**Kick-off: pneumatic swivel unit for leased assembly cells**

Our customer builds and leases small assembly cells. When a lease ends, its fitters strip the cell, reset the units and send them out again. It needs a pneumatic swivel unit that turns a gripper through half a turn and survives rough handling and frequent resetting. We plan 600 a year, at a factory cost of about €450.

**Performance**
- Swing 180°, each end adjustable by 3° either way, in readable steps of 0.1° or finer.
- 4.6 N m at 6 bar and 6.1 N m at 8 bar; supply 4 to 8 bar. Mean speed 360°/s.
- Tool and work: 3 kg, inertia up to 0.005 kg m². Pull on the tool face up to 800 N, tilting moment 10 N m.
- Four air lines and six three-wire sensors must reach the tool, with no hose or lead hanging across the joint. Two air lines are hosed at delivery and two closed.
- Both end positions reported at 24 V.
- IP67: cells are washed down between leases.

**Room and mass**
- 215 mm long, 145 mm wide including everything that turns, and 145 mm from mounting face to tool face. Hoses and mating plugs are extra.
- At most 3.2 kg with fittings.

**Interfaces**
- Machine plate: two M8 screws 60 mm apart, each in a 12 H7 seat.
- Some plates feed air directly through M5 ports: four on a 52 × 37 mm rectangle, two 21 mm apart and 35.5 mm to one side. Those plates carry the seals.
- Tool: four M5 on 23 × 60 mm, two 8 H7 seats 48 mm apart.
- Hoses: 6 mm for the drive, 4 mm for the tool lines.
- Signals: 12-pin M16 plug to the machine, three-pole M8 sockets at the tool, 24 V, 1 A in all.

**Our shop**
We are a turning, milling and gear-cutting shop. We can't drill deeper than twelve diameters, and the tooling budget is €6,000.

The designer's answer:

**What the half turn asks for**

The drive must give 4.6 N m at 6 bar after friction, and the same parts must take 8 bar. The tool face sees 800 N of pull and 10 N m of tilt. At each end something must absorb the tool's motion while the air still pushes, then hold a repeatable angle. Four air lines and the sensor wires have to pass through the middle, so the shaft must be hollow before it is strong.

**Two small pistons instead of one large one**

A vane drive could make the torque, but its vane needs a seal with straight edges and corners. Round pistons use stock O-rings and suit a turning shop.

One 25 mm piston on an 11 mm pitch radius gives 491 mm² × 0.6 MPa × 11 mm = 3.2 N m, which is too little. One piston of twice the area would load the shaft sideways with 785 N at 8 bar. Two opposed 25 mm pistons give 6.5 N m at 6 bar and 8.6 N m at 8 bar, as a couple until a damper or stop holds one of them. The rating needs 71% of that. I estimate 4.6 N m left at 6 bar after seals and teeth; this has to be measured.

The pinion has 22 teeth of module 1. A half turn takes π × 11 = 34.6 mm of stroke, and 360°/s means 69 mm/s at the piston. At 8 bar each mesh carries 393 N, so tooth bending is 393 / (12 × 1 × 0.33) = 99 MPa. Racks and pinion are 16MnCr5, case hardened against wear and the shock at each end.

**Stopping without lengthening the unit**

At 8 bar both pistons push on one damper with 785 N. Over 9 mm that is 7.1 J. The tool adds 0.5 × 0.005 × 12.7² = 0.4 J if the piston arrives at 0.14 m/s. Rubber bumpers would give much of this back as rebound, so I specify a hydraulic damper rated at 16 J and 810 N.

A damper in each end stop would be easy to reach. But its 58 mm body would start about 60 mm from the swivel axis and, with adjustment, take the unit to about 218 mm. I put the dampers inside the pistons.

The angle is set by a stop sleeve on an M30 × 1 thread. Moving it 0.58 mm gives 3°, and one of 80 marks on its scale ring gives 0.065°. Without a fixed line the marks would show no setting, so an index line is milled in each side of the body, beside its ring. Three M3 screws jack the ring against the body and preload the thread with about 3 kN. The piston lands on a hardened 100Cr6 ring, so the 7075 sleeve isn't peened. A central screw sets the damping stroke from 9 down to 5 mm and seats before the damper can bottom.

**A body with its air lines already in it**

A steel body of this size would weigh about 2.8 kg by itself, so it is aluminium. A die-casting tool doesn't fit the tooling budget. Milling from a block leaves the air galleries to be drilled: at one size from both ends of 126 mm, twelve diameters ask for a 5.3 mm drill, which leaves no metal for an M5 port.

A 6063 extrusion supplies two 3.2 mm galleries and three slots for 4 mm position switches. Four plugged cross drillings and three drillings from the top link the galleries to diagonally opposite chambers. The body is 126 × 86 × 57 mm, with the bores 42 mm apart. The guide and stop sleeves form the running bores, so wear doesn't scrap the body.

**Carrying the pull**

A 6805 bearing sits near the flange and a 6904 near the mounting side, 40.5 mm between centres. Pull runs from the pinion through a circlip and shim into the 6904, then to a shoulder in the body. A quarter of that bearing's 3.65 kN static rating is 910 N, against 800 N. Tilt adds 10 / 0.0405 = 247 N radially at each bearing. At each end of the swing both meshes push the shaft the same way, with 785 N at 8 bar, about half on each bearing. That makes up to 640 N radially, against a static rating of about 2.6 kN for the 6805. With the pull, the 6904 sees 0.6 × 640 + 0.5 × 800 = 784 N against 3.65 kN. The shim takes out end play.

**Air and signals through the shaft**

Four ring grooves in a fixed distributor surround a ground shaft of 19.95 mm. Five PTFE seals separate them, with an estimated drag of 0.4 N m. Four channels run along the 86.5 mm pinion. At 3.7 mm diameter the drill reaches 44 mm, so holes from both ends just meet; bonded pins close them.

A slip ring would suit endless rotation, but this joint turns 186° at most, and the cost aim favours a plain harness. It runs down a 7 mm bore, with 84 mm free between two grommets, so it twists about 2.2° per millimetre. Six separate sensors would need 18 cores, more than the 12-pin plug has. A passive board in the flange shares plus and minus, which leaves eight cores.

**How the remaining pieces are made**

At 600 a year the distributor is turned and then milled. The signal housing, plug hood and output flange are milled from 6061. Both covers are laser-cut 3 mm sheet, sunk 0.2 mm so that they stay clear of the bolted faces. Caps, sleeves, scale rings and stop screws are turned. Bearings, dampers, seals, switches, fittings, plugs and sockets are bought.

The drive hoses enter through exhaust throttles. The tool hoses enter through elbows on the distributor. On the flange, an elbow left upright would stand 9 mm above the body's underside and strike it. It could snap off under pressure and let its hose whip. The tool hoses therefore leave through two straight push-in fittings, which pass 4.7 mm under the body and sweep a 59.5 mm radius.

**Putting it together and taking it apart**

The guide sleeves go in first, then the pistons and the adjusters. Keys through the open cap ends hold both racks square while the pinion enters with its timing mark toward the body's. The upper bearing, shim, circlip and caps follow. The distributor, signal housing and hood go on next, and the harness is threaded down the shaft. Then come the flange, board and covers.

Caps and adjusters unscrew outward for seal and damper changes, once the lower throttle is turned clear of the rear cap. All board plugs can be reached under the flange cover. Two membrane vents release what the sliding seals weep.

**Check against the brief**

- **Swing and setting:** range and steps met; 180°, 3° either way. A turn is 1 mm, so a mark is 3° / 0.58 / 80 = 0.065°, read against the body's index line. With both stops fully out, the guide bands stay in their bores by only 0.4 mm.
- **Torque and speed:** to be tested, also at 4 bar. The 6 bar torque estimate only just reaches the rating.
- **Tool inertia and stopping:** to be tested. Energy is 7.5 J against 16 J, but thrust is 785 N against 810 N, a margin of 3%. The damper supplier must confirm both ratings.
- **3 kg payload, pull and tilt:** met at the bearings by calculation, with 800 N of pull against 910 N, and 784 N of combined load against 3.65 kN. The body's bearing shoulder, about 1.7 mm thick over the piston bores, and the flange's 4 mm floor under its screws are to be tested.
- **Air lines and sensors:** number met; four lines, two hosed and two plugged, and six sockets. The harness's life isn't shown: its maker must rate it for 186° of twist over 84 mm, or its free length must grow. The machine must limit the sensor supply to 1 A, because the board's fuse only clears short circuits.
- **End signals:** two switches are fitted; switching points to be tested.
- **IP67:** to be tested. The light lip seal between flange and body is the place to watch. Sockets and plug are tight only when mated or capped; caps for the wash-down aren't in the model yet.
- **Size:** met; 195 of 215 mm long with the adjusters fully out, 119 of 145 mm across the sweep, 129 of 145 mm between faces.
- **Mass:** to be weighed. The estimate is 2.5 kg, but the pieces as drawn add up to about 2.9 kg with fittings. Both are under 3.2 kg.
- **Interfaces:** met; M8 at 60 mm in 12 H7 seats, M5 air ports on 52 × 37 mm and 21 mm apart, tool screws on 23 × 60 mm and 8 H7 seats at 48 mm. Both 12 H7 seats have a centring sleeve. With only one, 0.5 mm of play round the other M8 screw, 60 mm away, could leave the unit 0.5° askew.
- **Shop limits:** drilling depth met, with the pinion channels the deepest at 11.9 diameters and the 7 mm bore drilled from both ends; tooling is not costed.
- **Rough handling and resetting:** open; drop tests and repeated setting of the stops, whose threads run in aluminium, are due before release.
- **Factory cost:** not costed. The extruded body, twisting harness and sheet covers serve it.

design.py (build123d, millimetres) builds the pieces and their assembly, and ends with product, the parts list, where each made piece names the folder of its shop programs. Its other words: bodies: what moves as one, the first standing still; joins: how the copies of a body hold; joints: a tree, each at 0 in the pose drawn; stops: copies that meet at the end of a range; couples: gears, screws, belts and cables; followers: pushed along until they touch; cables: drawn only; order: each copy with the way it comes from, and how far; show: about six seconds of the product at work; stands: false if it is held, hung or bolted down; mounted: what a wall, door or bench holds; yearly: how many are made in a year; spec: the ratings, loads, sizes and flows of such a product; drives: what moves each axis; tools: tool points with their payload. Part 1 of 2:

FILE: design.py
"""Pneumatic swivel unit, size 25: 180 degrees, with a feed-through for four air lines and six sensors.

 The swivel axis is z; the two rack pistons run along x."""

import math
from collections import namedtuple

from build123d import *


X, Y, Z = Vector(1, 0, 0), Vector(0, 1, 0), Vector(0, 0, 1)
BOTH = (-1, 1)
UPWARD = (Align.CENTER, Align.CENTER, Align.MIN)

# ---------------------------------------------------------------- holes

COARSE = {2.5: 0.45, 3: 0.5, 4: 0.7, 5: 0.8, 6: 1.0, 8: 1.25}
DRILL_POINT, JIG_POINT = 140, 118  # carbide drills of mill and lathe; steel drills of the drill press
SUNK_HEAD = 6.72  # ISO 10642 M3
Bore = namedtuple("Bore", "kind at way d depth lead pitch length", defaults=(0, 0, 0))


def drilled(at, way, d, depth, lead=0.0):
    return Bore("drilled", Vector(at), way.normalized(), d, depth, lead)


def recess(at, way, d, depth, lead=0.0):
    return Bore("recess", Vector(at), way, d, depth, lead)


def seat(at, way, d, depth, lead=0.5):
    """A flat-bottomed bore, finished with the boring head."""
    return Bore("seat", Vector(at), way, d, depth, lead)


def reamed(at, way, d, length, lead=0.3):
    return Bore("reamed", Vector(at), way, d, length + 1, lead, 0, length)


def tapped(at, way, d, length, depth=None, pitch=None, lead=0.2):
    pitch = pitch or COARSE[d]
    return Bore("tapped", Vector(at), way, d, depth or length + 2.5 * pitch, lead, pitch, length)


def countersunk(at, way, depth):
    return drilled(at, way, 3.4, depth, (SUNK_HEAD - 3.4) / 2)


def core_of(hole):
    """The drill that goes first."""
    return round(hole.d - 0.2, 1) if hole.kind == "reamed" else round(hole.d - hole.pitch, 2)


def point_of(d, angle=DRILL_POINT):
    return d / 2 / math.tan(math.radians(angle / 2))


def facing(at, way, x_dir=None):
    """A place at a point, with z along way."""
    return Plane(origin=Vector(at), x_dir=x_dir, z_dir=way).location


def drill(holes, point=DRILL_POINT):
    """Cuts these holes out of the piece that is being built."""
    for h in holes:
        r, core = h.d / 2, core_of(h) / 2
        wall = [(r + h.lead, 0), (r, h.lead)] if h.lead else [(r, 0)]
        wall += [(r, h.length), (core, h.length)] if h.length else []
        tip = 0 if h.kind in ("recess", "seat") or h.d > 25 else point_of(2 * core, point)
        section = Wire.make_polygon([(x, 0, z) for x, z in [(0, 0), *wall, (core, h.depth), (0, h.depth + tip)]])
        add(facing(h.at, h.way) * Solid.revolve(Face(section), 360, Axis.Z), mode=Mode.SUBTRACT)


def turn(profile, mode=Mode.ADD):
    """Revolves a closed run of (diameter, z) about z."""
    revolve(Face(Wire.make_polygon([(d / 2, 0, z) for d, z in profile])), Axis.Z, mode=mode)


def band(inner, outer, z0, z1):
    return [(inner, z0), (outer, z0), (outer, z1), (inner, z1)]


def groove(grooves, to):
    """Cuts grooves (floor diameter, z0, z1) that open at the diameter to."""
    for d, z0, z1 in grooves:
        turn(band(d, to, z0, z1), Mode.SUBTRACT)


def hexagon(across_flats, z0, z1, mode=Mode.ADD):
    with BuildSketch(Plane.XY.offset(z0)) as outline:
        RegularPolygon(across_flats / 2, 6, major_radius=False)
    extrude(outline.sketch, z1 - z0, mode=mode)


def polar(radius, angle, z=0.0):
    return Vector(radius * math.cos(math.radians(angle)), radius * math.sin(math.radians(angle)), z)


# ---------------------------------------------------------------- gearing and levels

SWING = 180
MODULE, TEETH, PRESSURE_ANGLE, BACKLASH = 1, 22, 20, 0.05  # backlash on each of rack and pinion
PITCH_RADIUS = MODULE * TEETH / 2
TRAVEL = math.radians(PITCH_RADIUS)  # mm of stroke a degree
STROKE = SWING * TRAVEL  # 2 x 295 N x 11 mm = 6.5 N m at 6 bar, 4.6 after seals and teeth
BORE, BORE_Y, BORE_Z = 25, 21, 48
FLANGE_TOP, BODY_BOTTOM, BODY_TOP, SEAM, MOUNTING_FACE = 23.5, 24, 81, 99, 129
EDGE, QUENCH_FILLET = 0.4, 0.5  # broken edges; inside corners of hardened pieces
PORT, PORT_CORE = 5, 4.2  # all air ports are M5
FACE_GROOVE, PORT_SEAL_POCKET, OUTLET_SEAL_POCKET = 1.15, 8.1, 6.1  # for O-rings of 1.5 mm cord between two faces
THIN_GROOVE = (1.25, 0.8)  # width and depth for the 1 mm O-rings under plug and sockets
PRESS, SLIP = 0.02, 0.03  # seats of dowels are this much under or over size; each has a shoulder or a floor
K5, H7, H6_SHAFT = 0.005, 0.01, -0.005  # the middles of these fits
MARK_D, MARK_DEPTH = 2, 0.5  # timing marks

# ---------------------------------------------------------------- body

BODY_END, BODY_SIDE, BODY_CORNER, END_CHAMFER = 63, 43, 1, 0.5
ARCH_RADIUS, ARCH_Z = 33, 55
ARCH_Y = ARCH_RADIUS - BODY_SIDE
CREST_Y = ARCH_Y - math.sqrt(ARCH_RADIUS**2 - (BODY_TOP - ARCH_Z) ** 2)
CHIN_Y, CHIN_Z = -30, 33  # the slope under the front face
BEAD_Z, BEAD_RADIUS, BEAD_DEPTH = 37.3, 1.9, 1.3
SLOT_ANGLES = (9.5, 26.5, 43.5)
SLOT_D, SLOT_DEPTH, SLOT_MOUTH, SLOT_FLARE = 4.2, 2.4, 3.5, 0.7  # C-slot for round 4 mm switches
LABEL_LENGTH, LABEL_HEIGHT, LABEL_DEPTH, LABEL_Z = 48, 12.5, 0.5, 47.5
INDEX_D, INDEX_DEPTH, INDEX_LENGTH = 1, 0.2, 6  # the lines that the scale rings are read against
GALLERY_D, GALLERY_Y, GALLERY_A, GALLERY_B = 3.2, 37.5, 75.5, 28.5  # extruded small, so that the ports are cut true in solid metal
SLEEVE_THREAD, SLEEVE_START, SLEEVE_STEP = 30, 11, 23  # M30 x 1
SLEEVE_SEAT, OUTER_SEAT, SEAT_STEP = 31, 32, 31  # stepped, so that the inner seal passes the cross holes freely
CAP_THREAD, CAP_SEAL_SEAT = 33, 33.8  # M33 x 1
# 6805 and 6904, k5 on the pinion and a push fit in the body. The 6904 takes the 800 N pull: a quarter of its C0 is 910 N
LOWER_BEARING, UPPER_BEARING = (25, 37, 7), (20, 37, 9)
LOWER_BEARING_Z, UPPER_BEARING_Z = 24.5, 64
LOWER_SHOULDER = LOWER_BEARING_Z + LOWER_BEARING[2]
MOUNT_X, DOWEL_X = 30, 40
DIRECT_X, DIRECT_Y = 35.5, 10.5  # hose-free ports A (rear) and B (front)
CROSSOVER_X, CROSSOVER_Z, TAP_OFF_Z = -38.5, GALLERY_B, 31
BODY_VENT, BODY_MARK_X = (0, BODY_SIDE, BORE_Z), 28  # what the piston seals weep leaves the gear room at the back
PLATE_SCREWS = [(s * 22, -s * 10) for s in BOTH]
HOUSING_SCREWS = [(s * 28, s * 10.5) for s in BOTH]
BODY_SEALS = [(DIRECT_X, DIRECT_Y), (DIRECT_X, -DIRECT_Y), (CROSSOVER_X, -DIRECT_Y)]

# Gallery A feeds the front left and rear right chambers, gallery B the front right and rear left: (x, z, as far as y)
CROSS_DRILLINGS = [(CROSSOVER_X, GALLERY_A, -DIRECT_Y), (DIRECT_X, GALLERY_A, DIRECT_Y), (DIRECT_X, CROSSOVER_Z, -DIRECT_Y), (CROSSOVER_X, TAP_OFF_Z, BORE_Y - 4)]

BODY_HOLES = [
    recess((0, 0, BODY_TOP), -Z, 25, BODY_TOP - LOWER_SHOULDER),
    recess((0, 0, BODY_TOP), -Z, 31, BODY_TOP - UPPER_BEARING_Z + 0.7),
    seat((0, 0, BODY_TOP), -Z, UPPER_BEARING[1] + H7, BODY_TOP - UPPER_BEARING_Z, 0.8),
    recess((0, 0, BODY_BOTTOM), Z, 33, LOWER_SHOULDER - BODY_BOTTOM + 0.7),
    seat((0, 0, BODY_BOTTOM), Z, LOWER_BEARING[1] + H7, LOWER_SHOULDER - BODY_BOTTOM),
    drilled((BODY_MARK_X, 0, BODY_BOTTOM), Z, MARK_D, MARK_DEPTH),
    *[recess((BODY_END, s * (BODY_SIDE + INDEX_D / 2 - INDEX_DEPTH), BORE_Z), -X, INDEX_D, INDEX_LENGTH) for s in BOTH],
    *[recess((s * BODY_END, y * BORE_Y, BORE_Z), -s * X, SLEEVE_THREAD - 1, BODY_END + 0.5) for s in BOTH for y in BOTH],
    *[seat((s * BODY_END, y * BORE_Y, BORE_Z), -s * X, OUTER_SEAT, BODY_END - SEAT_STEP, 0.5 * (s > 0)) for s in BOTH for y in BOTH],
    *[seat((s * SEAT_STEP, y * BORE_Y, BORE_Z), -s * X, SLEEVE_SEAT, SEAT_STEP - SLEEVE_STEP, EDGE) for s in BOTH for y in BOTH],
    *[tapped((s * SLEEVE_STEP, y * BORE_Y, BORE_Z), -s * X, SLEEVE_THREAD, SLEEVE_STEP - SLEEVE_START + 1, pitch=1, lead=0) for s in BOTH for y in BOTH],
    *[tapped((-BODY_END, y * BORE_Y, BORE_Z), X, CAP_THREAD, 9, 11, pitch=1, lead=0) for y in BOTH],
    *[seat((-BODY_END, y * BORE_Y, BORE_Z), X, CAP_SEAL_SEAT, 2.2, EDGE) for y in BOTH],
    *[recess((s * BODY_END, GALLERY_Y, z), -s * X, PORT_CORE, 10) for s in BOTH for z in (GALLERY_A, GALLERY_B)],
    *[tapped((s * BODY_END, GALLERY_Y, z), -s * X, PORT, 7) for s in BOTH for z in (GALLERY_A, GALLERY_B)],
    *[tapped((s * MOUNT_X, 0, BODY_TOP), -Z, 8, 13) for s in BOTH],
    *[tapped((x, y, BODY_TOP), -Z, 4, 9) for x, y in PLATE_SCREWS],
    reamed((DOWEL_X, 0, BODY_TOP), -Z, 4 - PRESS, 5),
    *[recess((x, y, BODY_TOP), -Z, PORT_SEAL_POCKET, FACE_GROOVE) for x, y in BODY_SEALS],
]
AIR_DRILLINGS = [
    *[drilled((x, y, BODY_TOP), -Z, 5, BODY_TOP - z) for (x, y), z in zip(BODY_SEALS, (BORE_Z + 5, CROSSOVER_Z, BORE_Z + 5))],
    *[tapped((x, BODY_SIDE, z), -Y, 6, 8, BODY_SIDE - y) for x, z, y in CROSS_DRILLINGS],
    tapped(BODY_VENT, -Y, PORT, 6, 9),
]


def slot_place(angle):
    """The middle of a C-slot, and the way that it opens."""
    out = -polar(1, -angle)
    way = Vector(0, out.X, out.Y)
    return Vector(0, ARCH_Y, ARCH_Z) + way * (ARCH_RADIUS - SLOT_DEPTH), way


def body_outline():
    """The outside of the extrusion without its slots, in (y, z)."""
    with BuildSketch() as outline:
        with BuildLine():
            Polyline((-BODY_SIDE, ARCH_Z), (-BODY_SIDE, CHIN_Z), (CHIN_Y, BODY_BOTTOM), (BODY_SIDE - BODY_CORNER, BODY_BOTTOM), (BODY_SIDE, BODY_BOTTOM + BODY_CORNER),
                     (BODY_SIDE, BODY_TOP - BODY_CORNER), (BODY_SIDE - BODY_CORNER, BODY_TOP), (CREST_Y, BODY_TOP))
            RadiusArc((CREST_Y, BODY_TOP), (-BODY_SIDE, ARCH_Z), -ARCH_RADIUS)
        make_face()
    return outline.sketch


def body_grooves():
    """C-slots, bead and galleries of the extrusion, in (y, z)."""
    lip, flare, top = SLOT_DEPTH - SLOT_FLARE, SLOT_MOUTH / 2 + SLOT_FLARE + 0.2, SLOT_DEPTH + 0.2
    with BuildSketch() as grooves:
        with Locations([Pos(slot_place(a)[0].Y, slot_place(a)[0].Z) * Rot(0, 0, 180 - a) for a in SLOT_ANGLES]):
            Circle(SLOT_D / 2)
            Polygon((0, -SLOT_MOUTH / 2), (lip, -SLOT_MOUTH / 2), (top, -flare), (top, flare), (lip, SLOT_MOUTH / 2), (0, SLOT_MOUTH / 2), align=None)
        with Locations((-BODY_SIDE + BEAD_DEPTH - BEAD_RADIUS, BEAD_Z)):
            Circle(BEAD_RADIUS)
        with Locations((GALLERY_Y, GALLERY_A), (GALLERY_Y, GALLERY_B)):
            Circle(GALLERY_D / 2)
    return grooves.sketch


def make_body():
    outline, grooves = Plane.YZ * body_outline(), Plane.YZ * body_grooves()
    with BuildPart() as body:
        extrude(outline, BODY_END, both=True)
        chamfer(body.faces().filter_by(Plane.YZ).edges(), END_CHAMFER)
        extrude(grooves, BODY_END, both=True, mode=Mode.SUBTRACT)
        with BuildSketch(Plane.XZ.offset(BODY_SIDE)):
            with Locations((0, LABEL_Z)):
                SlotOverall(LABEL_LENGTH, LABEL_HEIGHT)
        extrude(amount=-LABEL_DEPTH, mode=Mode.SUBTRACT)
        drill(BODY_HOLES)
        drill(AIR_DRILLINGS, JIG_POINT)
    return body.part


# ---------------------------------------------------------------- rack piston, along z with its teeth toward +y

PISTON_D, PISTON_END, PISTON_NOSE, NOSE_D = 24.8, 40.5, 42.5, 20
BAND_Z, BAND_WIDTH, BAND_FLOOR = 32, 3.5, 22  # each band stays wholly in its sleeve, also with both stops 3 degrees out
PISTON_SEAL_Z, PISTON_SEAL_WIDTH, PISTON_SEAL_FLOOR = 38, 2.65, 21.6
RACK_PITCH_LINE = BORE_Y - PITCH_RADIUS
RACK_FLAT, RACK_BACK, RACK_END, RACK_GAPS, RACK_WIDTH = RACK_PITCH_LINE + 0.9 * MODULE, 8.5, 30.5, 17, 16
DAMPER_THREAD, DAMPER_LENGTH, DAMPER_COLLAR = 14, 55, (16, 3)
DAMPER_Z, DAMPER_STROKE, DAMPER_RESERVE = PISTON_NOSE - DAMPER_COLLAR[1] - 0.2, 9, 1
# The front piston carries two discs, one with north and one with south outward, and is their yoke. Between them the field runs
# along the C-slots: 4 and 5 mT at the two switches, which need 2; the reverse field to either side stays under 2.
MAGNET_D, MAGNET_HEIGHT, MAGNET_Y, MAGNET_Z, MAGNET_PITCH, MAGNET_SEAT = 10, 3, -1.2, 9.5, 12, 0.6
TAIL_SLOT, TAIL_SLOT_LENGTH, TAIL_SLOT_DEPTH = 5, 18, 4  # along the teeth: a key in it holds the rack square and at its depth while the pinion goes in

PISTON_OUTSIDE = [(PISTON_D - 1, -PISTON_END), (PISTON_D, 0.5 - PISTON_END), (PISTON_D, PISTON_END - 0.5), (PISTON_D - 1, PISTON_END),
                  (NOSE_D, PISTON_END), (NOSE_D, PISTON_NOSE - EDGE), (NOSE_D - 2 * EDGE, PISTON_NOSE)]
BAND_GROOVES = [(BAND_FLOOR, BAND_Z, BAND_Z + BAND_WIDTH), (BAND_FLOOR, -BAND_Z - BAND_WIDTH, -BAND_Z)]
PISTON_SEAL_GROOVES = [(PISTON_SEAL_FLOOR, s * PISTON_SEAL_Z - PISTON_SEAL_WIDTH / 2, s * PISTON_SEAL_Z + PISTON_SEAL_WIDTH / 2) for s in BOTH]
RACK_WAIST = (PISTON_D - 0.2, -RACK_END, RACK_END)  # only the two heads are ground
DAMPER_RECESS = recess((0, 0, PISTON_NOSE), -Z, DAMPER_COLLAR[0] + 0.5, PISTON_NOSE - DAMPER_Z)
DAMPER_HOLE = tapped((0, 0, DAMPER_Z), -Z, DAMPER_THREAD, 12, DAMPER_LENGTH + 1, pitch=1, lead=0)
LIGHTENING = drilled((0, 0, -PISTON_END), Z, 13, 17)
MAGNET_POCKETS = [recess((-RACK_WIDTH / 2, MAGNET_Y, MAGNET_Z + s * MAGNET_PITCH / 2), X, MAGNET_D + 0.1, MAGNET_SEAT) for s in BOTH]


def make_rack_piston():
    slope, root, over = math.tan(math.radians(PRESSURE_ANGLE)), -1.25 * MODULE, MODULE
    half = lambda y: math.pi * MODULE / 4 + BACKLASH / 2 + y * slope
    with BuildPart() as piston:
        turn([(0, -PISTON_END), *PISTON_OUTSIDE, (0, PISTON_NOSE)])
        groove([*BAND_GROOVES, *PISTON_SEAL_GROOVES, RACK_WAIST], BORE)
        with BuildSketch(Plane.YZ):
            with Locations((RACK_FLAT, 0)):
                RectangleRounded(BORE, 2 * RACK_END, QUENCH_FILLET, align=(Align.MIN, Align.CENTER))
            with Locations((-RACK_BACK, 0)):
                RectangleRounded(BORE, 2 * RACK_END, QUENCH_FILLET, align=(Align.MAX, Align.CENTER))
            with Locations((RACK_PITCH_LINE, 0)):
                with GridLocations(0, math.pi * MODULE, 1, RACK_GAPS):
                    Polygon((root, -half(root)), (over, -half(over)), (over, half(over)), (root, half(root)), align=None)
        extrude(amount=BORE / 2, both=True, mode=Mode.SUBTRACT)
        with BuildSketch(Plane.XZ):
            with GridLocations(RACK_WIDTH + BORE, 0, 2, 1):
                RectangleRounded(BORE, 2 * RACK_END, QUENCH_FILLET)
        extrude(amount=BORE / 2, both=True, mode=Mode.SUBTRACT)
        with BuildSketch(Plane.XY.offset(-PISTON_END)):
            SlotOverall(TAIL_SLOT_LENGTH, TAIL_SLOT)
        extrude(amount=TAIL_SLOT_DEPTH, mode=Mode.SUBTRACT)
        drill([DAMPER_RECESS, DAMPER_HOLE, LIGHTENING, *MAGNET_POCKETS])
    return piston.part


# ---------------------------------------------------------------- sleeves, caps and stops; z runs out from the swivel axis, screwed home

SLEEVE_LAND, OUTER_LAND, SLEEVE_WAIST = SLEEVE_SEAT - 0.05, OUTER_SEAT - 0.05, 28.6
INNER_SEAL_Z, OUTER_SEAL_Z, RING_ROOM = 26, 60, (29.5, 58)
GUIDE_END, DRIVE_SLOT_Z, DRIVE_SLOT = 62.5, 58, 6  # the slots take the key and let the air in
GUIDE_NECK = (27, 53.5, 60.5)  # leads the air under the cap to the slots
STOP_FACE, SLEEVE_FLOOR, STOP_RING_D, STOP_RING_BORE, STOP_RING_HEIGHT = 59, 60.5, 20, 10.5, 4.5
SET_OUT = PISTON_NOSE + STROKE / 2 - STOP_FACE  # the stop sleeves stand this far off home; 0.58 either way is 3 degrees
DIAL_D, HEAD_Z, BOSS_Z, BOSS_END, BOSS_D = 41, 74.5, 80, 87, 21
FLUTES, FLUTE_D, FLUTE_DEPTH = 12, 6, 0.9  # the boss takes a 19 mm twelve-point ring spanner
# Three screws in the head jack the scale ring against the body, always on the same three seats. At 0.6 N m each they preload the
# thread with 3 kN, against 0.8 kN of air and the blow, and the body's face bears 7 MPa
LOCKS, LOCK_RADIUS, LOCK_LENGTH, LOCK_KEYWAY, LOCK_SEAT = 3, 17.8, 8, 3.3, 2.5
LOCK_ANGLES = [360 * k / LOCKS for k in range(LOCKS)]
TICKS, TICK_DEPTH, LONG_EVERY = 80, 0.15, 10
SHORT_TICK, MIDDLE_TICK, SHORT_TICK_D, MIDDLE_TICK_D, LONG_TICK_D = 5.8, 8, 1, 1.5, 2
SCREW_THREAD, SCREW_STEM, SCREW_LENGTH, SCREW_THREAD_Z, SCREW_SEAL_Z, SCREW_KEY = 12, 10, 34, 15.5, 5, 6
SCREW_HOME, SCREW_COLLAR = STOP_FACE + DAMPER_RESERVE, 10.8  # here its collar seats, before the damper can bottom
SCREW_SEAT_Z, SCREW_SEAT_ANGLE = 71.5, 30  # the seat is also the lead-in of the seal
DOME_RIM, DOME_TOP, CAP_START, CAP_KEY = 65.5, 76, 55.5, 6


def screw_seat(d, zero=0.0):
    """The point of the stop screw's conical seat at this diameter."""
    return d, SCREW_SEAT_Z + (d - SCREW_STEM) / 2 / math.tan(math.radians(SCREW_SEAT_ANGLE)) - zero


SLEEVE_NOSE = [(SLEEVE_THREAD - 1.6, SLEEVE_START), (SLEEVE_THREAD, SLEEVE_START + 0.8), (SLEEVE_THREAD, SLEEVE_STEP), (SLEEVE_LAND, SLEEVE_STEP)]
SLEEVE_MOUTH = [(BORE, SLEEVE_START + 1.5), (BORE + 1, SLEEVE_START)]
SLEEVE_GROOVES = [(SLEEVE_WAIST, SLEEVE_STEP - 2, SLEEVE_STEP), (SLEEVE_WAIST, INNER_SEAL_Z - 1, INNER_SEAL_Z + 1)]
GUIDE_OUTSIDE = [*SLEEVE_NOSE, (SLEEVE_LAND, RING_ROOM[0]), (SLEEVE_WAIST, RING_ROOM[0]), (SLEEVE_WAIST, GUIDE_END - 0.5), (SLEEVE_WAIST - 1, GUIDE_END)]
STOP_OUTSIDE = [*SLEEVE_NOSE, (SLEEVE_LAND, RING_ROOM[1]), (OUTER_LAND, RING_ROOM[1] + 0.5), (OUTER_LAND, HEAD_Z), (DIAL_D - 0.8, HEAD_Z), (DIAL_D, HEAD_Z + 0.4), (DIAL_D, BOSS_Z - 1), (DIAL_D - 2, BOSS_Z),
                (BOSS_D, BOSS_Z), (BOSS_D, BOSS_END - 0.8), (BOSS_D - 1.6, BOSS_END)]
STOP_INSIDE = [(SCREW_STEM, STOP_FACE + STOP_RING_HEIGHT), (STOP_RING_D, STOP_FACE + STOP_RING_HEIGHT), (STOP_RING_D, SLEEVE_FLOOR + EDGE),
               (STOP_RING_D + 2 * EDGE, SLEEVE_FLOOR), (BORE, SLEEVE_FLOOR), *SLEEVE_MOUTH]
STOP_GROOVES = [*SLEEVE_GROOVES, (SLEEVE_WAIST, *RING_ROOM), (OUTER_SEAT - 2.4, OUTER_SEAL_Z - 1, OUTER_SEAL_Z + 1)]
STOP_SCREW_HOLE = tapped((0, 0, BOSS_END), -Z, SCREW_THREAD, 12.5, 13, pitch=1, lead=0.3)
STOP_CORE = [(core_of(STOP_SCREW_HOLE), BOSS_END), screw_seat(core_of(STOP_SCREW_HOLE)), screw_seat(SCREW_STEM)]
LOCK_HOLES = [tapped(polar(LOCK_RADIUS, a, BOSS_Z), -Z, 3, BOSS_Z - HEAD_Z + 1.5) for a in LOCK_ANGLES]
AIR_INLETS = [drilled(polar(SLEEVE_WAIST / 2, a, RING_ROOM[1] - 1.1), polar(-1, a), 2, 3) for a in range(0, 360, 90)]  # just beyond the piston's seal
FLUTE_RADIUS = (BOSS_D + FLUTE_D) / 2 - FLUTE_DEPTH


def make_guide_sleeve():
    with BuildPart() as sleeve:
        turn([*GUIDE_OUTSIDE, (BORE, GUIDE_END), *SLEEVE_MOUTH])
        groove([*SLEEVE_GROOVES, GUIDE_NECK], DIAL_D)
        with Locations((0, 0, DRIVE_SLOT_Z)):
            Box(DIAL_D, DRIVE_SLOT, GUIDE_END - DRIVE_SLOT_Z, align=UPWARD, mode=Mode.SUBTRACT)
    return sleeve.part


def make_stop_sleeve():
    with BuildPart() as sleeve:
        turn(STOP_OUTSIDE + STOP_CORE + STOP_INSIDE)
        groove(STOP_GROOVES, DIAL_D)
        with BuildSketch(Plane.XY.offset(BOSS_Z)):
            with PolarLocations(FLUTE_RADIUS, FLUTES):
                Circle(FLUTE_D / 2)
        extrude(amount=BOSS_END - BOSS_Z, mode=Mode.SUBTRACT)
        drill([STOP_SCREW_HOLE, *LOCK_HOLES, *AIR_INLETS])
    return sleeve.part


DIAL_WIDTH, DIAL_BORE, DIAL_Z = HEAD_Z - BODY_END, OUTER_SEAT + 0.1, BODY_END - SET_OUT
DIAL_OUTSIDE = [(DIAL_D - 0.6, 0), (DIAL_D, 0.3), (DIAL_D, DIAL_WIDTH - 0.3), (DIAL_D - 0.6, DIAL_WIDTH)]
DIAL_INSIDE = [(DIAL_BORE + 1, DIAL_WIDTH), (DIAL_BORE, DIAL_WIDTH - 0.5), (DIAL_BORE, 0)]
SHORT_TICK_RADIUS, MIDDLE_TICK_RADIUS, LONG_TICK_RADIUS = ((DIAL_D + d) / 2 - TICK_DEPTH for d in (SHORT_TICK_D, MIDDLE_TICK_D - 0.02, LONG_TICK_D - 0.02))


def make_scale_ring():
    """One tick is 0.065 degrees of end position. It slides on the stop sleeve, and the tips of the lock screws in its keyways turn it along."""
    with BuildPart() as ring:
        turn(DIAL_OUTSIDE + DIAL_INSIDE)
        with PolarLocations(SHORT_TICK_RADIUS, TICKS):
            Cylinder(SHORT_TICK_D / 2, SHORT_TICK, align=UPWARD, mode=Mode.SUBTRACT)
        with PolarLocations(MIDDLE_TICK_RADIUS, TICKS // LONG_EVERY, start_angle=180 * LONG_EVERY / TICKS):
            Cylinder(MIDDLE_TICK_D / 2, MIDDLE_TICK, align=UPWARD, mode=Mode.SUBTRACT)
        with PolarLocations(LONG_TICK_RADIUS, TICKS // LONG_EVERY):
            Cylinder(LONG_TICK_D / 2, DIAL_WIDTH, align=UPWARD, mode=Mode.SUBTRACT)
        with BuildSketch(Plane.XY.offset(DIAL_WIDTH)):
            with PolarLocations(LOCK_RADIUS - LOCK_KEYWAY / 2, LOCKS):
                SlotCenterToCenter(LOCK_KEYWAY, LOCK_KEYWAY)
        extrude(amount=-LOCK_SEAT, mode=Mode.SUBTRACT)
    return ring.part


STOP_RING_OUTSIDE = [(STOP_RING_D + 0.05, 0), (STOP_RING_D + 0.05, STOP_RING_HEIGHT - 0.6), (STOP_RING_D - 1.15, STOP_RING_HEIGHT)]


def make_stop_ring():
    """The hard face that the piston lands on."""
    with BuildPart() as ring:
        turn([(STOP_RING_BORE, 0), *STOP_RING_OUTSIDE, (STOP_RING_BORE, STOP_RING_HEIGHT)])
    return ring.part


SCREW_OUTSIDE = [(SCREW_STEM - 1.65, 0), (SCREW_STEM - 0.05, 0.8), screw_seat(SCREW_STEM - 0.05, SCREW_HOME), screw_seat(SCREW_COLLAR, SCREW_HOME), (SCREW_COLLAR, SCREW_THREAD_Z),
                 (SCREW_THREAD, SCREW_THREAD_Z + 0.6), (SCREW_THREAD, SCREW_LENGTH - 0.7), (SCREW_THREAD - 1.4, SCREW_LENGTH)]
SCREW_GROOVES = [(7.6, SCREW_SEAL_Z - 1, SCREW_SEAL_Z + 1)]
KEY_DEPTH = 5
SCREW_PILOT = drilled((0, 0, SCREW_LENGTH), -Z, SCREW_KEY - 0.1, KEY_DEPTH + 1.5)


def make_stop_screw():
    """The damper strikes its tip, so it sets the damping stroke."""
    with BuildPart() as screw:
        turn([(0, 0), *SCREW_OUTSIDE, (0, SCREW_LENGTH)])
        groove(SCREW_GROOVES, SCREW_THREAD)
        drill([SCREW_PILOT])
        hexagon(SCREW_KEY, SCREW_LENGTH - KEY_DEPTH, SCREW_LENGTH, Mode.SUBTRACT)
    return screw.part


DOME_RADIUS = ((DIAL_D / 2) ** 2 + (DOME_TOP - DOME_RIM) ** 2) / (2 * (DOME_TOP - DOME_RIM))
CAP_OUTSIDE = [(CAP_THREAD - 1.6, CAP_START), (CAP_THREAD, CAP_START + 0.8), (CAP_THREAD, BODY_END), (DIAL_D - 0.6, BODY_END), (DIAL_D, BODY_END + 0.3), (DIAL_D, DOME_RIM)]
CAP_INSIDE = [(0, BODY_END), (SLEEVE_WAIST + 0.1, BODY_END), (SLEEVE_WAIST + 0.1, CAP_START + 0.5), (SLEEVE_WAIST + 1.1, CAP_START)]
CAP_GROOVES = [(CAP_THREAD - 1.6, BODY_END - 2, BODY_END)]
CAP_PILOT = drilled((0, 0, DOME_TOP), -Z, CAP_KEY - 0.1, KEY_DEPTH + 1.5)


def make_domed_cap():
    with BuildPart() as cap:
        with BuildSketch(Plane.XZ):
            with BuildLine():
                Polyline((0, DOME_TOP), *[(d / 2, z) for d, z in CAP_INSIDE + CAP_OUTSIDE])
                RadiusArc((DIAL_D / 2, DOME_RIM), (0, DOME_TOP), -DOME_RADIUS)
            make_face()
        revolve(axis=Axis.Z)
        groove(CAP_GROOVES, DIAL_D)
        drill([CAP_PILOT])
        hexagon(CAP_KEY, DOME_TOP - KEY_DEPTH, DOME_TOP, Mode.SUBTRACT)
    return cap.part


# ---------------------------------------------------------------- pinion

HUB_D, HUB_Z, HUB_BOLT_RADIUS, SHOULDER_D, HUB_MARK_X = 42, 17.5, 16.5, 27.5, 18.5
NECK_D, FACE_WIDTH, SHAFT_D, SHAFT_END, CABLE_BORE = 19, 12, 19.95, 104, 7
TEETH_Z = (BORE_Z - FACE_WIDTH / 2, BORE_Z + FACE_WIDTH / 2)
TIP_D = MODULE * (TEETH + 2)
SHIM_Z, SHIM, CIRCLIP = UPPER_BEARING_Z + UPPER_BEARING[2], 0.5, 1.2
CIRCLIP_TOP = SHIM_Z + SHIM + CIRCLIP
PORT_Z, SEAL_PITCH = 90, 5.5
ROTARY_SEALS = [PORT_Z + k * SEAL_PITCH for k in range(-2, 3)]
# The four air lines: (angle of the channel in the pinion, height of its ring groove in the distributor)
CHANNELS = [(a, PORT_Z + k * SEAL_PITCH) for a, k in ((135, -1.5), (225, -0.5), (315, 0.5), (45, 1.5))]
CHANNEL_D, CHANNEL_RADIUS, CHANNEL_DEPTH = 3.7, 6.3, 44
PLUG_D, PLUG_LENGTH, PLUG_SEAT = 4, 4, 4.2  # 8 bar puts 10 N on a plug
OUTPUT_PORT_X, OUTLET_Y, OUTLET_D, OUTLET_JOINS = 6.4, 11.5, 2.5, 30
OUTLETS = [Vector(math.copysign(OUTPUT_PORT_X, polar(1, a).X), math.copysign(OUTLET_Y, polar(1, a).Y), HUB_Z) for a, _ in CHANNELS]
CHANNEL_MOUTHS = [(polar(CHANNEL_RADIUS, a, z), way) for z, way in ((HUB_Z, Z), (SHAFT_END, -Z)) for a, _ in CHANNELS]
HUB_BOLTS = [polar(HUB_BOLT_RADIUS, a) for a in (20, 160, 200, 340)]
HUB_DOWELS = [polar(HUB_BOLT_RADIUS, a) for a in (90, 270)]
JOURNALS = [(LOWER_BEARING[0] + K5, LOWER_BEARING_Z, LOWER_SHOULDER), (UPPER_BEARING[0] + K5, UPPER_BEARING_Z - 0.5, CIRCLIP_TOP - 1.3)]

PINION_OUTSIDE = [(HUB_D - 1.03, HUB_Z), (HUB_D - 0.03, HUB_Z + 0.5), (HUB_D - 0.03, FLANGE_TOP - 0.3), (HUB_D - 0.63, FLANGE_TOP), (SHOULDER_D, FLANGE_TOP), (SHOULDER_D, LOWER_BEARING_Z),
                  (JOURNALS[0][0], LOWER_BEARING_Z), (JOURNALS[0][0], LOWER_SHOULDER - 0.5), (TIP_D, LOWER_SHOULDER), (TIP_D, TEETH_Z[1] - 0.5), (TIP_D - 1, TEETH_Z[1]),
                  (JOURNALS[1][0], TEETH_Z[1]), (JOURNALS[1][0], CIRCLIP_TOP), (SHAFT_D, CIRCLIP_TOP), (SHAFT_D, SHAFT_END - 1.7), (SHAFT_D - 1.1, SHAFT_END)]
PINION_INSIDE = [(CABLE_BORE + 0.6, SHAFT_END), (CABLE_BORE, SHAFT_END - 0.3), (CABLE_BORE, HUB_Z + 0.3), (CABLE_BORE + 0.6, HUB_Z)]
HOB_RUN_OUTS = [(NECK_D, LOWER_SHOULDER, TEETH_Z[0]), (NECK_D, TEETH_Z[1], JOURNALS[1][1])]
CIRCLIP_GROOVE = (19, CIRCLIP_TOP - 1.3, CIRCLIP_TOP)  # DIN 471 20 x 1.2
PINION_HOLES = [
    *[tapped(p + Z * HUB_Z, Z, 4, FLANGE_TOP - HUB_Z + 1.5) for p in HUB_BOLTS],
    *[reamed(p + Z * HUB_Z, Z, 4 + SLIP, FLANGE_TOP - HUB_Z + 0.5) for p in HUB_DOWELS],
    *[reamed(at, way, PLUG_D + SLIP, PLUG_SEAT, 0) for at, way in CHANNEL_MOUTHS],
    drilled((HUB_MARK_X, 0, HUB_Z), Z, MARK_D, MARK_DEPTH),  # it faces the body's mark when the front piston is on its stop
]
OUTLET_RUNS = [polar(CHANNEL_RADIUS, a, OUTLET_JOINS) - at for (a, _), at in zip(CHANNELS, OUTLETS)]
PINION_DRILLINGS = [
    *[drilled(at, way, CHANNEL_D, CHANNEL_DEPTH) for at, way in CHANNEL_MOUTHS],
    *[drilled(at - run.normalized(), run, OUTLET_D, round(run.length)) for at, run in zip(OUTLETS, OUTLET_RUNS)],
    *[drilled(polar(SHAFT_D / 2, a, z), polar(-1, a), 2, 3, 0.4) for a, z in CHANNELS],  # countersunk and polished: the seals pass nothing else on the land
]


def tooth_gaps():
    """The involute gaps of the pinion, one tooth on +x."""
    base, root = PITCH_RADIUS * math.cos(math.radians(PRESSURE_ANGLE)), PITCH_RADIUS - 1.25 * MODULE
    involute = lambda r: math.degrees(math.tan(math.acos(base / r)) - math.acos(base / r))
    half = lambda r: 90 / TEETH + math.degrees(BACKLASH / 2 / PITCH_RADIUS) - involute(PITCH_RADIUS) + involute(r)
    radii = [base + (TIP_D / 2 + 0.2 - base) * (k / 4) ** 1.5 for k in range(5)]
    with BuildSketch(mode=Mode.PRIVATE) as gap:
        with BuildLine():
            for s in BOTH:
                Spline(*[polar(r, s * half(r)) for r in radii])
            ThreePointArc(polar(base, half(base)), (root, 0), polar(base, -half(base)))
            Line(polar(radii[-1], half(radii[-1])), polar(radii[-1], -half(radii[-1])))
        make_face()
    with BuildSketch(Plane.XY.offset(TEETH_Z[0])) as gaps:
        with PolarLocations(0, TEETH, start_angle=180 / TEETH):
            add(gap.sketch)
    return gaps.sketch


def make_pinion():
    gaps = tooth_gaps()
    with BuildPart() as pinion:
        turn(PINION_OUTSIDE + PINION_INSIDE)
        groove([CIRCLIP_GROOVE], HUB_D)
        with BuildSketch(Plane.XZ):
            for d, z0, z1 in HOB_RUN_OUTS:
                with Locations((d / 2, z0)):
                    RectangleRounded(HUB_D / 2, z1 - z0, QUENCH_FILLET, align=Align.MIN)
        revolve(axis=Axis.Z, mode=Mode.SUBTRACT)
        extrude(gaps, FACE_WIDTH, dir=Z, mode=Mode.SUBTRACT)
        drill(PINION_HOLES)
        drill(PINION_DRILLINGS, JIG_POINT)
    return pinion.part


# ---------------------------------------------------------------- base: air distributor, signal housing, cover and hood

BASE_D, BASE_FLAT = 90, 26
HOUSING_SEAT, SHAFT_BORE = 32, 20.15
LOWER_SPIGOT_D, UPPER_SPIGOT_D, PLATE_BOTTOM, PLATE_TOP = UPPER_BEARING[1] - 0.06, HOUSING_SEAT - 0.06, 76, 105
SEAL_FLOOR, SEAL_WIDTH, SLIPPER_D, SLIPPER_WIDTH = 24.9, 2.2, 22, 2  # the makers' groove for a light PTFE rotary seal on a 20 mm shaft
RING_FLOOR, RING_WIDTH = 27, 1.6  # the air grooves lie between the seals, so that the shaft is smooth
LINE_X, LINE_Y = 26, 18.5  # hose-free ports of the four air lines
PLUG_FACE, SPOT_FACE = 39.3, 6.5
# Side ports of the four air lines, in the order of CHANNELS: (x, side, z)
SIDE_PORTS = [(-10, 1, 88), (-8.6, -1, PORT_Z), (8.6, -1, PORT_Z), (10, 1, 94)]
DIRECT_PORTS = [(sx * LINE_X, sy * LINE_Y) for sx in BOTH for sy in BOTH] + [(DIRECT_X, s * DIRECT_Y) for s in BOTH]
PLATE_SCREW_Z, HOUSING_SCREW_Z = SEAM - 5, MOUNTING_FACE - 6
COVER_X, COVER_Y, COVER_CORNER, COVER, COVER_PLAY = 42, 40, 5, 3, 0.2
COVER_SUNK = 0.2  # both covers lie under the faces that are bolted to
COVER_SEAT = MOUNTING_FACE - COVER_SUNK - COVER
COVER_SEAL = (34, 1.5)
LOOP_D, LOOP_FLOOR = 31.5, 108.5  # the room in which the harness turns down to the pinion
CABLE_WAY, CABLE_WAY_X, CABLE_WAY_Z = 13, 12.5, 115.5
LEAK_ROOM = PLATE_TOP + 1  # under the floor of that room, what the top seal weeps goes to a vent at the back
HOUSING_VENT = (0, BASE_FLAT, LEAK_ROOM - 0.5)
COVER_SCREWS = [(s * 15.8, s * 15) for s in BOTH]
CENTRING_D, CENTRING_BORE, CENTRING_HEIGHT, CENTRING_SEAT = 12, 9, 6.5, 3.2
HOOD_X, HOOD_Z, HOOD_LENGTH, HOOD_HEIGHT, HOOD_CREST, HOOD_TIP, HOOD_DEPTH, HOOD_SCREW = 9, 113.5, 54, 28, 27, 3, 12, 21.5
CONNECTOR_X, CONNECTOR_THREAD, CONNECTOR_PITCH = 14, 18, 0.75  # M18 x 0.75, the panel thread of an M16 plug

PLATE_OUTSIDE = [(LOWER_SPIGOT_D - 1.2, PLATE_BOTTOM), (LOWER_SPIGOT_D, PLATE_BOTTOM + 0.6), (LOWER_SPIGOT_D, BODY_TOP), (BASE_D - 2 * EDGE, BODY_TOP), (BASE_D, BODY_TOP + EDGE),
                 (BASE_D, SEAM - EDGE), (BASE_D - 2 * EDGE, SEAM), (UPPER_SPIGOT_D + 1.2, SEAM), (UPPER_SPIGOT_D, SEAM + 0.6), (UPPER_SPIGOT_D, PLATE_TOP - 0.6), (UPPER_SPIGOT_D - 1.2, PLATE_TOP)]
PLATE_INSIDE = [(SHAFT_BORE + 1, PLATE_TOP), (SHAFT_BORE, PLATE_TOP - 0.5), (SHAFT_BORE, PLATE_BOTTOM + 0.5), (SHAFT_BORE + 1, PLATE_BOTTOM)]
SPIGOT_SEALS = [(BODY_TOP + PLATE_BOTTOM) / 2, (SEAM + PLATE_TOP) / 2]
SPIGOT_GROOVES = [(d - 2.4, z - 1, z + 1) for d, z in zip((UPPER_BEARING[1], HOUSING_SEAT), SPIGOT_SEALS)]
ROTARY_GROOVES = [(SEAL_FLOOR, z - SEAL_WIDTH / 2, z + SEAL_WIDTH / 2) for z in ROTARY_SEALS]
RING_GROOVES = [(RING_FLOOR, z - RING_WIDTH / 2, z + RING_WIDTH / 2) for _, z in CHANNELS]
PLATE_HOLES = [
    *[drilled((s * MOUNT_X, 0, SEAM), -Z, CENTRING_BORE, SEAM - BODY_TOP + 0.5, 0.2) for s in BOTH],
    reamed((DOWEL_X, 0, SEAM), -Z, 4 + SLIP, SEAM - BODY_TOP + 0.5),
    *[recess((x, y, SEAM), -Z, 7.6, SEAM - PLATE_SCREW_Z) for x, y in PLATE_SCREWS],
    *[drilled((x, y, SEAM), -Z, 4.5, SEAM - BODY_TOP + 0.5) for x, y in PLATE_SCREWS],
    *[tapped((x, y, SEAM), -Z, 3, 8) for x, y in HOUSING_SCREWS],
    *[recess((x, y, SEAM), -Z, PORT_SEAL_POCKET, FACE_GROOVE) for x, y in DIRECT_PORTS],
    *[drilled((DIRECT_X, s * DIRECT_Y, SEAM), -Z, 4.2, SEAM - BODY_TOP + 0.5) for s in BOTH],
    *[drilled((math.copysign(LINE_X, x), side * LINE_Y, SEAM), -Z, 4.2, SEAM - z) for x, side, z in SIDE_PORTS],
    *[tapped((x, side * BASE_FLAT, z), -side * Y, PORT, 6.3, 9) for x, side, z in SIDE_PORTS],
    *[recess((math.copysign(BASE_D / 2, x), side * LINE_Y, z), -math.copysign(1, x) * X, SPOT_FACE, BASE_D / 2 - PLUG_FACE) for x, side, z in SIDE_PORTS],
    *[tapped((math.copysign(PLUG_FACE, x), side * LINE_Y, z), -math.copysign(1, x) * X, 4, 5.5, PLUG_FACE - abs(x)) for x, side, z in SIDE_PORTS],
]


def feed_drilling(port, level):
    """The slanted drilling from a side port to its ring groove."""
    x, side, z = port
    start = Vector(x, side * BASE_FLAT, z - 0.15 * (level - z))
    way = Vector(0.9 * x, side * math.sqrt((RING_FLOOR / 2) ** 2 - (0.9 * x) ** 2), level) - start
    return drilled(start, way, 2, round(way.length + 0.4, 1))


FEED_DRILLINGS = [feed_drilling(port, level) for port, (_, level) in zip(SIDE_PORTS, CHANNELS)]


def base_outline():
    with BuildSketch() as outline:
        Circle(BASE_D / 2)
        Rectangle(BASE_D + 2, 2 * BASE_FLAT, mode=Mode.INTERSECT)
    return outline.sketch


def make_distributor():
    with BuildPart() as plate:
        turn(PLATE_OUTSIDE + PLATE_INSIDE)
        groove(SPIGOT_GROOVES, BASE_D)
        groove(ROTARY_GROOVES + RING_GROOVES, CABLE_BORE)
        with BuildSketch(Plane.YZ):
            with Locations((0, (BODY_TOP + SEAM) / 2)):
                flats = Rectangle(2 * BASE_FLAT, SEAM - BODY_TOP)
                chamfer(flats.vertices(), EDGE)
                Rectangle(BASE_FLAT * 1.5, 2 * (PLATE_TOP - PLATE_BOTTOM))
        extrude(amount=BASE_D, both=True, mode=Mode.INTERSECT)
        drill(PLATE_HOLES)
        drill(FEED_DRILLINGS, JIG_POINT)
    return plate.part


HOUSING_HOLES = [
    recess((0, 0, COVER_SEAT), -Z, COVER_SEAL[0] + 2 * COVER_SEAL[1], FACE_GROOVE),
    recess((0, 0, COVER_SEAT), -Z, LOOP_D, COVER_SEAT - LOOP_FLOOR),
    drilled((0, 0, LOOP_FLOOR), -Z, CABLE_BORE, LOOP_FLOOR - LEAK_ROOM + 0.5, 0.3),
    *[tapped((x, y, COVER_SEAT), -Z, 3, 6) for x, y in COVER_SCREWS],
    *[seat((s * MOUNT_X, 0, MOUNTING_FACE), -Z, CENTRING_D + H7, CENTRING_SEAT, EDGE) for s in BOTH],  # H7 for 12 mm centring sleeves
    *[drilled((s * MOUNT_X, 0, MOUNTING_FACE), -Z, CENTRING_BORE, MOUNTING_FACE - SEAM + 0.5) for s in BOTH],
    *[recess((x, y, MOUNTING_FACE), -Z, 6.5, MOUNTING_FACE - HOUSING_SCREW_Z) for x, y in HOUSING_SCREWS],
    *[drilled((x, y, MOUNTING_FACE), -Z, 3.4, MOUNTING_FACE - SEAM + 0.5) for x, y in HOUSING_SCREWS],
    *[tapped((x, y, MOUNTING_FACE), -Z, PORT, 6.5, MOUNTING_FACE - SEAM + 0.5, lead=0.3) for x, y in DIRECT_PORTS],
    seat((0, 0, SEAM), Z, HOUSING_SEAT, LEAK_ROOM - SEAM, 0.8),
    reamed((DOWEL_X, 0, SEAM), Z, 4 + SLIP, 6),
    recess((CABLE_WAY_X, -BASE_FLAT, CABLE_WAY_Z), Y, CABLE_WAY, BASE_FLAT - 4, 0.3),
    *[tapped((HOOD_X + s * HOOD_SCREW, -BASE_FLAT, HOOD_Z), Y, 3, 5.5) for s in BOTH],
]
VENT_DRILLINGS = [tapped(HOUSING_VENT, -Y, PORT, 5.5, 7), drilled(HOUSING_VENT, -Y, 2, BASE_FLAT - HOUSING_SEAT / 2 + 1.5)]


def cover_outline(play=0.0):
    with BuildSketch() as outline:
        RectangleRounded(COVER_X - 2 * play, COVER_Y - 2 * play, COVER_CORNER - play)
    return outline.sketch


def make_signal_housing():
    outline, pocket = Pos(0, 0, SEAM) * base_outline(), Pos(0, 0, COVER_SEAT) * cover_outline()
    with BuildPart() as housing:
        extrude(outline, MOUNTING_FACE - SEAM)
        chamfer(housing.edges().filter_by(Plane.XY), EDGE)
        extrude(pocket, MOUNTING_FACE - COVER_SEAT, dir=Z, mode=Mode.SUBTRACT)
        drill(HOUSING_HOLES)
        drill(VENT_DRILLINGS, JIG_POINT)
    return housing.part


TOP_COVER_HOLES = [countersunk((x, y, COVER), -Z, COVER + 0.5) for x, y in COVER_SCREWS]


def make_top_cover():
    outline = cover_outline(COVER_PLAY)
    with BuildPart() as cover:
        extrude(outline, COVER)
        drill(TOP_COVER_HOLES)
    return cover.part


HOOD_PLUG = CONNECTOR_X - HOOD_X
HOOD_HOLES = [
    tapped((HOOD_PLUG, 0, HOOD_DEPTH), -Z, CONNECTOR_THREAD, 9, HOOD_DEPTH + 0.5, pitch=CONNECTOR_PITCH, lead=0),
    recess((HOOD_PLUG, 0, HOOD_DEPTH), -Z, CONNECTOR_THREAD + 2 * THIN_GROOVE[0], THIN_GROOVE[1]),
    *[countersunk((s * HOOD_SCREW, 0, HOOD_DEPTH), -Z, HOOD_DEPTH + 0.5) for s in BOTH],
    recess((HOOD_PLUG, 0, 0), Z, 22, FACE_GROOVE),
]


def hood_outline():
    quarter = [(HOOD_LENGTH / 2, HOOD_TIP / 2), (HOOD_CREST / 2, HOOD_HEIGHT / 2)]
    half = quarter + [(-x, y) for x, y in quarter[::-1]]
    with BuildSketch() as outline:
        Polygon(*half, *[(-x, -y) for x, y in half], align=None)
    return outline.sketch


def make_plug_hood():
    outline = hood_outline()
    with BuildPart() as hood:
        extrude(outline, HOOD_DEPTH)
        chamfer(hood.edges().group_by(Axis.Z)[-1], EDGE)
        drill(HOOD_HOLES)
    return hood.part


# 12 h6: a push fit in the housing and in the machine's 12 H7 seat
CENTRING_OUTSIDE = [(CENTRING_D - 1, 0), (CENTRING_D + H6_SHAFT, 0.5), (CENTRING_D + H6_SHAFT, CENTRING_HEIGHT - 0.5), (CENTRING_D - 1, CENTRING_HEIGHT)]


def make_centring_sleeve():
    with BuildPart() as sleeve:
        turn([(CENTRING_BORE, 0), *CENTRING_OUTSIDE, (CENTRING_BORE, CENTRING_HEIGHT)])
    return sleeve.part


# ---------------------------------------------------------------- output flange with its wiring room

FLANGE_X, FLANGE_Y = 77, 81
OUTPUT_PORT_Z, OUTPUT_FEED_Z = 14.5, 14
SOCKET_PITCH, SOCKET_Z = 28.5, 14
FACE_SEAL_D, FACE_SEAL_WIDTH, FACE_SEAL_DEPTH = 47, 2.8, 2.5
FACE_SEAL_BORE, FACE_SEAL_HEIGHT = 43, 3.4  # stretched 3% into its groove, and its lip bent 0.4 by the body
GASKET, GASKET_SET = 1, 0.8  # 50 Shore A, squeezed by a fifth when the cover meets its lands
LID_SEAT = COVER_SUNK + COVER
GASKET_SEAT = LID_SEAT + GASKET_SET
LID_LEG, LID_BAR, LID_REACH, LID_CORNER = (16, 37), 17, 38, 4
GASKET_LEG = (23, LID_LEG[1])
LID_SCREWS = [(sx * 20.5, sy * 26) for sx in BOTH for sy in BOTH]
BOARD_X, BOARD_Y, BOARD, BOARD_TOP = 49, 26, 1.6, 9  # it hangs under two ledges, with its plugs toward the cover
BOARD_SCREWS = [(0, s * 10) for s in BOTH]
LEDGE_WIDTH, LEDGE_Y, LEDGE_CORNER = 8, 7.5, 2
ROOM_LEG, ROOM_BAR, ROOM_REACH, ROOM_CORNER = (25, 34.5), 13.5, 35, 3.2
BOLT_ROOM, BOLT_SEAT, SOCKET_ROOM = 11.5, 13.5, 20
TOOL_SCREWS = [(sx * 11.5, sy * 30) for sx in BOTH for sy in BOTH]
TOOL_SEAT_Y = 24

FLANGE_HOLES = [
    seat((0, 0, FLANGE_TOP), -Z, HUB_D, FLANGE_TOP - HUB_Z),
    drilled((0, 0, HUB_Z), -Z, 12, HUB_Z - BOLT_ROOM + 0.5),
    *[drilled(p + Z * HUB_Z, -Z, 4.5, HUB_Z - BOLT_ROOM + 0.5) for p in HUB_BOLTS],
    *[recess(p + Z * BOLT_ROOM, Z, 8, BOLT_SEAT - BOLT_ROOM) for p in HUB_BOLTS],
    *[reamed(p + Z * HUB_Z, -Z, 4 - PRESS, 4) for p in HUB_DOWELS],
    *[recess(at, -Z, OUTLET_SEAL_POCKET, FACE_GROOVE) for at in OUTLETS],
    *[drilled(at, -Z, OUTLET_D, HUB_Z - OUTPUT_FEED_Z - 0.5) for at in OUTLETS],
    *[tapped((sx * OUTPUT_PORT_X, sy * FLANGE_Y / 2, OUTPUT_PORT_Z), -sy * Y, PORT, 6.3, 8.5) for sx in BOTH for sy in BOTH],
    *[tapped((s * FLANGE_X / 2, k * SOCKET_PITCH, SOCKET_Z), -s * X, 8, FLANGE_X / 2 - ROOM_LEG[1] + 1.2, pitch=0.5, lead=0) for s in BOTH for k in (-1, 0, 1)],
    *[tapped((x, y, LID_SEAT), Z, 3, 6) for x, y in LID_SCREWS],
    *[tapped((x, y, BOARD_TOP), Z, 2.5, 5.5, lead=0) for x, y in BOARD_SCREWS],
    *[tapped((x, y, 0), Z, 5, 9) for x, y in TOOL_SCREWS],  # tool face: 4 x M5 and two 8 H7 seats for centring sleeves
    *[seat((0, s * TOOL_SEAT_Y, 0), Z, 8, 2.5, 0.3) for s in BOTH],
]
OUTPUT_FEEDS = [drilled((sx * OUTPUT_PORT_X, sy * FLANGE_Y / 2, OUTPUT_FEED_Z), -sy * Y, 3, FLANGE_Y / 2 - OUTLET_Y + 1) for sx in BOTH for sy in BOTH]


def h_shape(leg, bar, reach, corner, play=0.0):
    """Two legs along y, from leg[0] to leg[1] on each side, tied by a bar."""
    with BuildSketch() as shape:
        with Locations([(s * sum(leg) / 2, 0) for s in BOTH]):
            Rectangle(leg[1] - leg[0], 2 * reach)
        Rectangle(sum(leg), 2 * bar)
        fillet(shape.vertices(), corner)
        if play:
            offset(amount=-play)
    return shape.sketch


def lid_outline(play=0.0):
    return h_shape(LID_LEG, LID_BAR, LID_REACH, LID_CORNER, play)


def gasket_outline(play=0.0):
    return h_shape(GASKET_LEG, LID_BAR, LID_REACH, LID_CORNER, play)


def flange_rooms():
    """The pockets of the underside: (outline, height of the ceiling)."""
    with BuildSketch() as bolts:
        Rectangle(2 * ROOM_LEG[1] - 2, 2 * ROOM_BAR)
        with Locations([(0, s * ROOM_BAR) for s in BOTH]):
            Rectangle(LEDGE_WIDTH, 2 * (ROOM_BAR - LEDGE_Y), mode=Mode.SUBTRACT)
        fillet(bolts.vertices().filter_by(lambda v: abs(v.Y) > LEDGE_Y + 1), ROOM_CORNER)
        fillet(bolts.vertices().filter_by(lambda v: abs(v.Y) < LEDGE_Y + 1), LEDGE_CORNER)
    with BuildSketch() as sockets:
        with Locations([(s * sum(ROOM_LEG) / 2, 0) for s in BOTH]):
            RectangleRounded(ROOM_LEG[1] - ROOM_LEG[0], 2 * ROOM_REACH, ROOM_CORNER)
    return [(lid_outline(), LID_SEAT), (gasket_outline(), GASKET_SEAT), (h_shape(ROOM_LEG, ROOM_BAR, ROOM_REACH, ROOM_CORNER), BOARD_TOP), (bolts.sketch, BOLT_ROOM), (sockets.sketch, SOCKET_ROOM)]


def make_output_flange():
    rooms = flange_rooms()
    with BuildPart() as flange:
        Box(FLANGE_X, FLANGE_Y, FLANGE_TOP, align=UPWARD)
        chamfer(flange.edges().filter_by(Plane.XY), EDGE)
        for outline, ceiling in rooms:
            extrude(outline, ceiling, dir=Z, mode=Mode.SUBTRACT)
        turn(band(FACE_SEAL_D - FACE_SEAL_WIDTH, FACE_SEAL_D + FACE_SEAL_WIDTH, FLANGE_TOP - FACE_SEAL_DEPTH, FLANGE_TOP), Mode.SUBTRACT)
        drill(FLANGE_HOLES)
        drill(OUTPUT_FEEDS, JIG_POINT)
    return flange.part


LID_HOLES = [countersunk((x, y, 0), Z, COVER + 0.5) for x, y in LID_SCREWS]


def make_flange_cover():
    outline = lid_outline(COVER_PLAY)
    with BuildPart() as cover:
        extrude(outline, COVER, dir=Z)
        drill(LID_HOLES)
    return cover.part


def make_flange_gasket():
    outline = gasket_outline(COVER_PLAY)
    with BuildPart() as gasket:
        extrude(outline, GASKET, dir=Z)
    return gasket.part


BOARD_CORNER, BOARD_HOLE, WINDOW = 1, 2.7, (12, 10, 3)
# The side-entry plugs of the six sockets, and the harness's five-pole and three-pole ones: (x, y, the way that its mouth looks)
LEAD_PLUGS = [(s * 20.5, k * 8, s * X) for s in BOTH for k in (-1, 0, 1)]
HARNESS_PLUGS = [(s * 10.5, 0, -s * X) for s in BOTH]


def make_sensor_board():
    """Shares plus and minus among the six sockets; the harness comes through its window."""
    with BuildPart() as board:
        with BuildSketch():
            RectangleRounded(BOARD_X, BOARD_Y, BOARD_CORNER)
            RectangleRounded(*WINDOW, mode=Mode.SUBTRACT)
            with Locations(BOARD_SCREWS):
                Circle(BOARD_HOLE / 2, mode=Mode.SUBTRACT)
        extrude(amount=BOARD)
    return board.part


# ---------------------------------------------------------------- standard parts

KEYS = {2.5: 2, 3: 2.5, 4: 3}


def make_cap_screw(d, length):
    head = {2.5: 4.5, 3: 5.5, 4: 7}[d]
    with BuildPart() as screw:
        turn([(0, -length), (0.78 * d, -length), (d, 0.12 * d - length), (d, 0), (head, 0), (head, 0.9 * d), (0.9 * head, d), (0, d)])
        hexagon(KEYS[d], 0.45 * d, d, Mode.SUBTRACT)
    return screw.part


def make_button_screw(d=2.5, length=6):
    with BuildPart() as screw:
        turn([(0, -length), (0.78 * d, -length), (d, 0.12 * d - length), (d, 0), (4.7, 0), (4.7, 0.2), (3.8, 0.9), (2, 1.4), (0, 1.4)])
        hexagon(1.5, 0.5, 1.4, Mode.SUBTRACT)
    return screw.part


def make_sunk_screw(length, d=3):
    with BuildPart() as screw:
        turn([(0, -length), (0.8 * d, -length), (d, 0.1 * d - length), (d, (d - SUNK_HEAD) / 2), (SUNK_HEAD, 0), (0, 0)])
        hexagon(2, -1.3, 0, Mode.SUBTRACT)
    return screw.part


def make_set_screw(d, length):
    with BuildPart() as screw:
        turn([(0, -length), (0.77 * d, -length), (d, 0.12 * d - length), (d, 0), (0, 0)])
        hexagon(d / 2, -min(0.39 * length, d), 0, Mode.SUBTRACT)
    return screw.part


def make_locknut():
    with BuildPart() as nut:
        hexagon(18, 0, 6)
        turn([(SCREW_THREAD, 0), (17.6, 0), (22, 1.3), (22, 4.7), (17.6, 6), (SCREW_THREAD, 6)], Mode.INTERSECT)
    return nut.part


def make_pin(d, length):
    edge = min(0.1 * d, length / 15)
    with BuildPart() as pin:
        Cylinder(d / 2, length, align=UPWARD)
        chamfer(pin.edges().filter_by(GeomType.CIRCLE), edge)
    return pin.part


def make_o_ring(bore, cord):
    with BuildPart() as ring:
        Torus((bore + cord) / 2, cord / 2)
    return ring.part


def make_ring(inner, outer, height):
    with BuildPart() as ring:
        turn(band(inner, outer, 0, height))
    return ring.part


def make_outer_ring(inner, outer, height):
    with BuildPart() as ring:
        turn([(inner, 0), (outer - 0.6, 0), (outer, 0.3), (outer, height - 0.3), (outer - 0.6, height), (inner, height)])
    return ring.part


def make_guide_band():
    with BuildPart() as guide:
        turn(band(BAND_FLOOR, BORE - 0.04, 0.1, BAND_WIDTH - 0.1))
        with Locations((BORE / 2, 0, 0)):
            Box(5, 1, 3 * BAND_WIDTH, mode=Mode.SUBTRACT)
    return guide.part
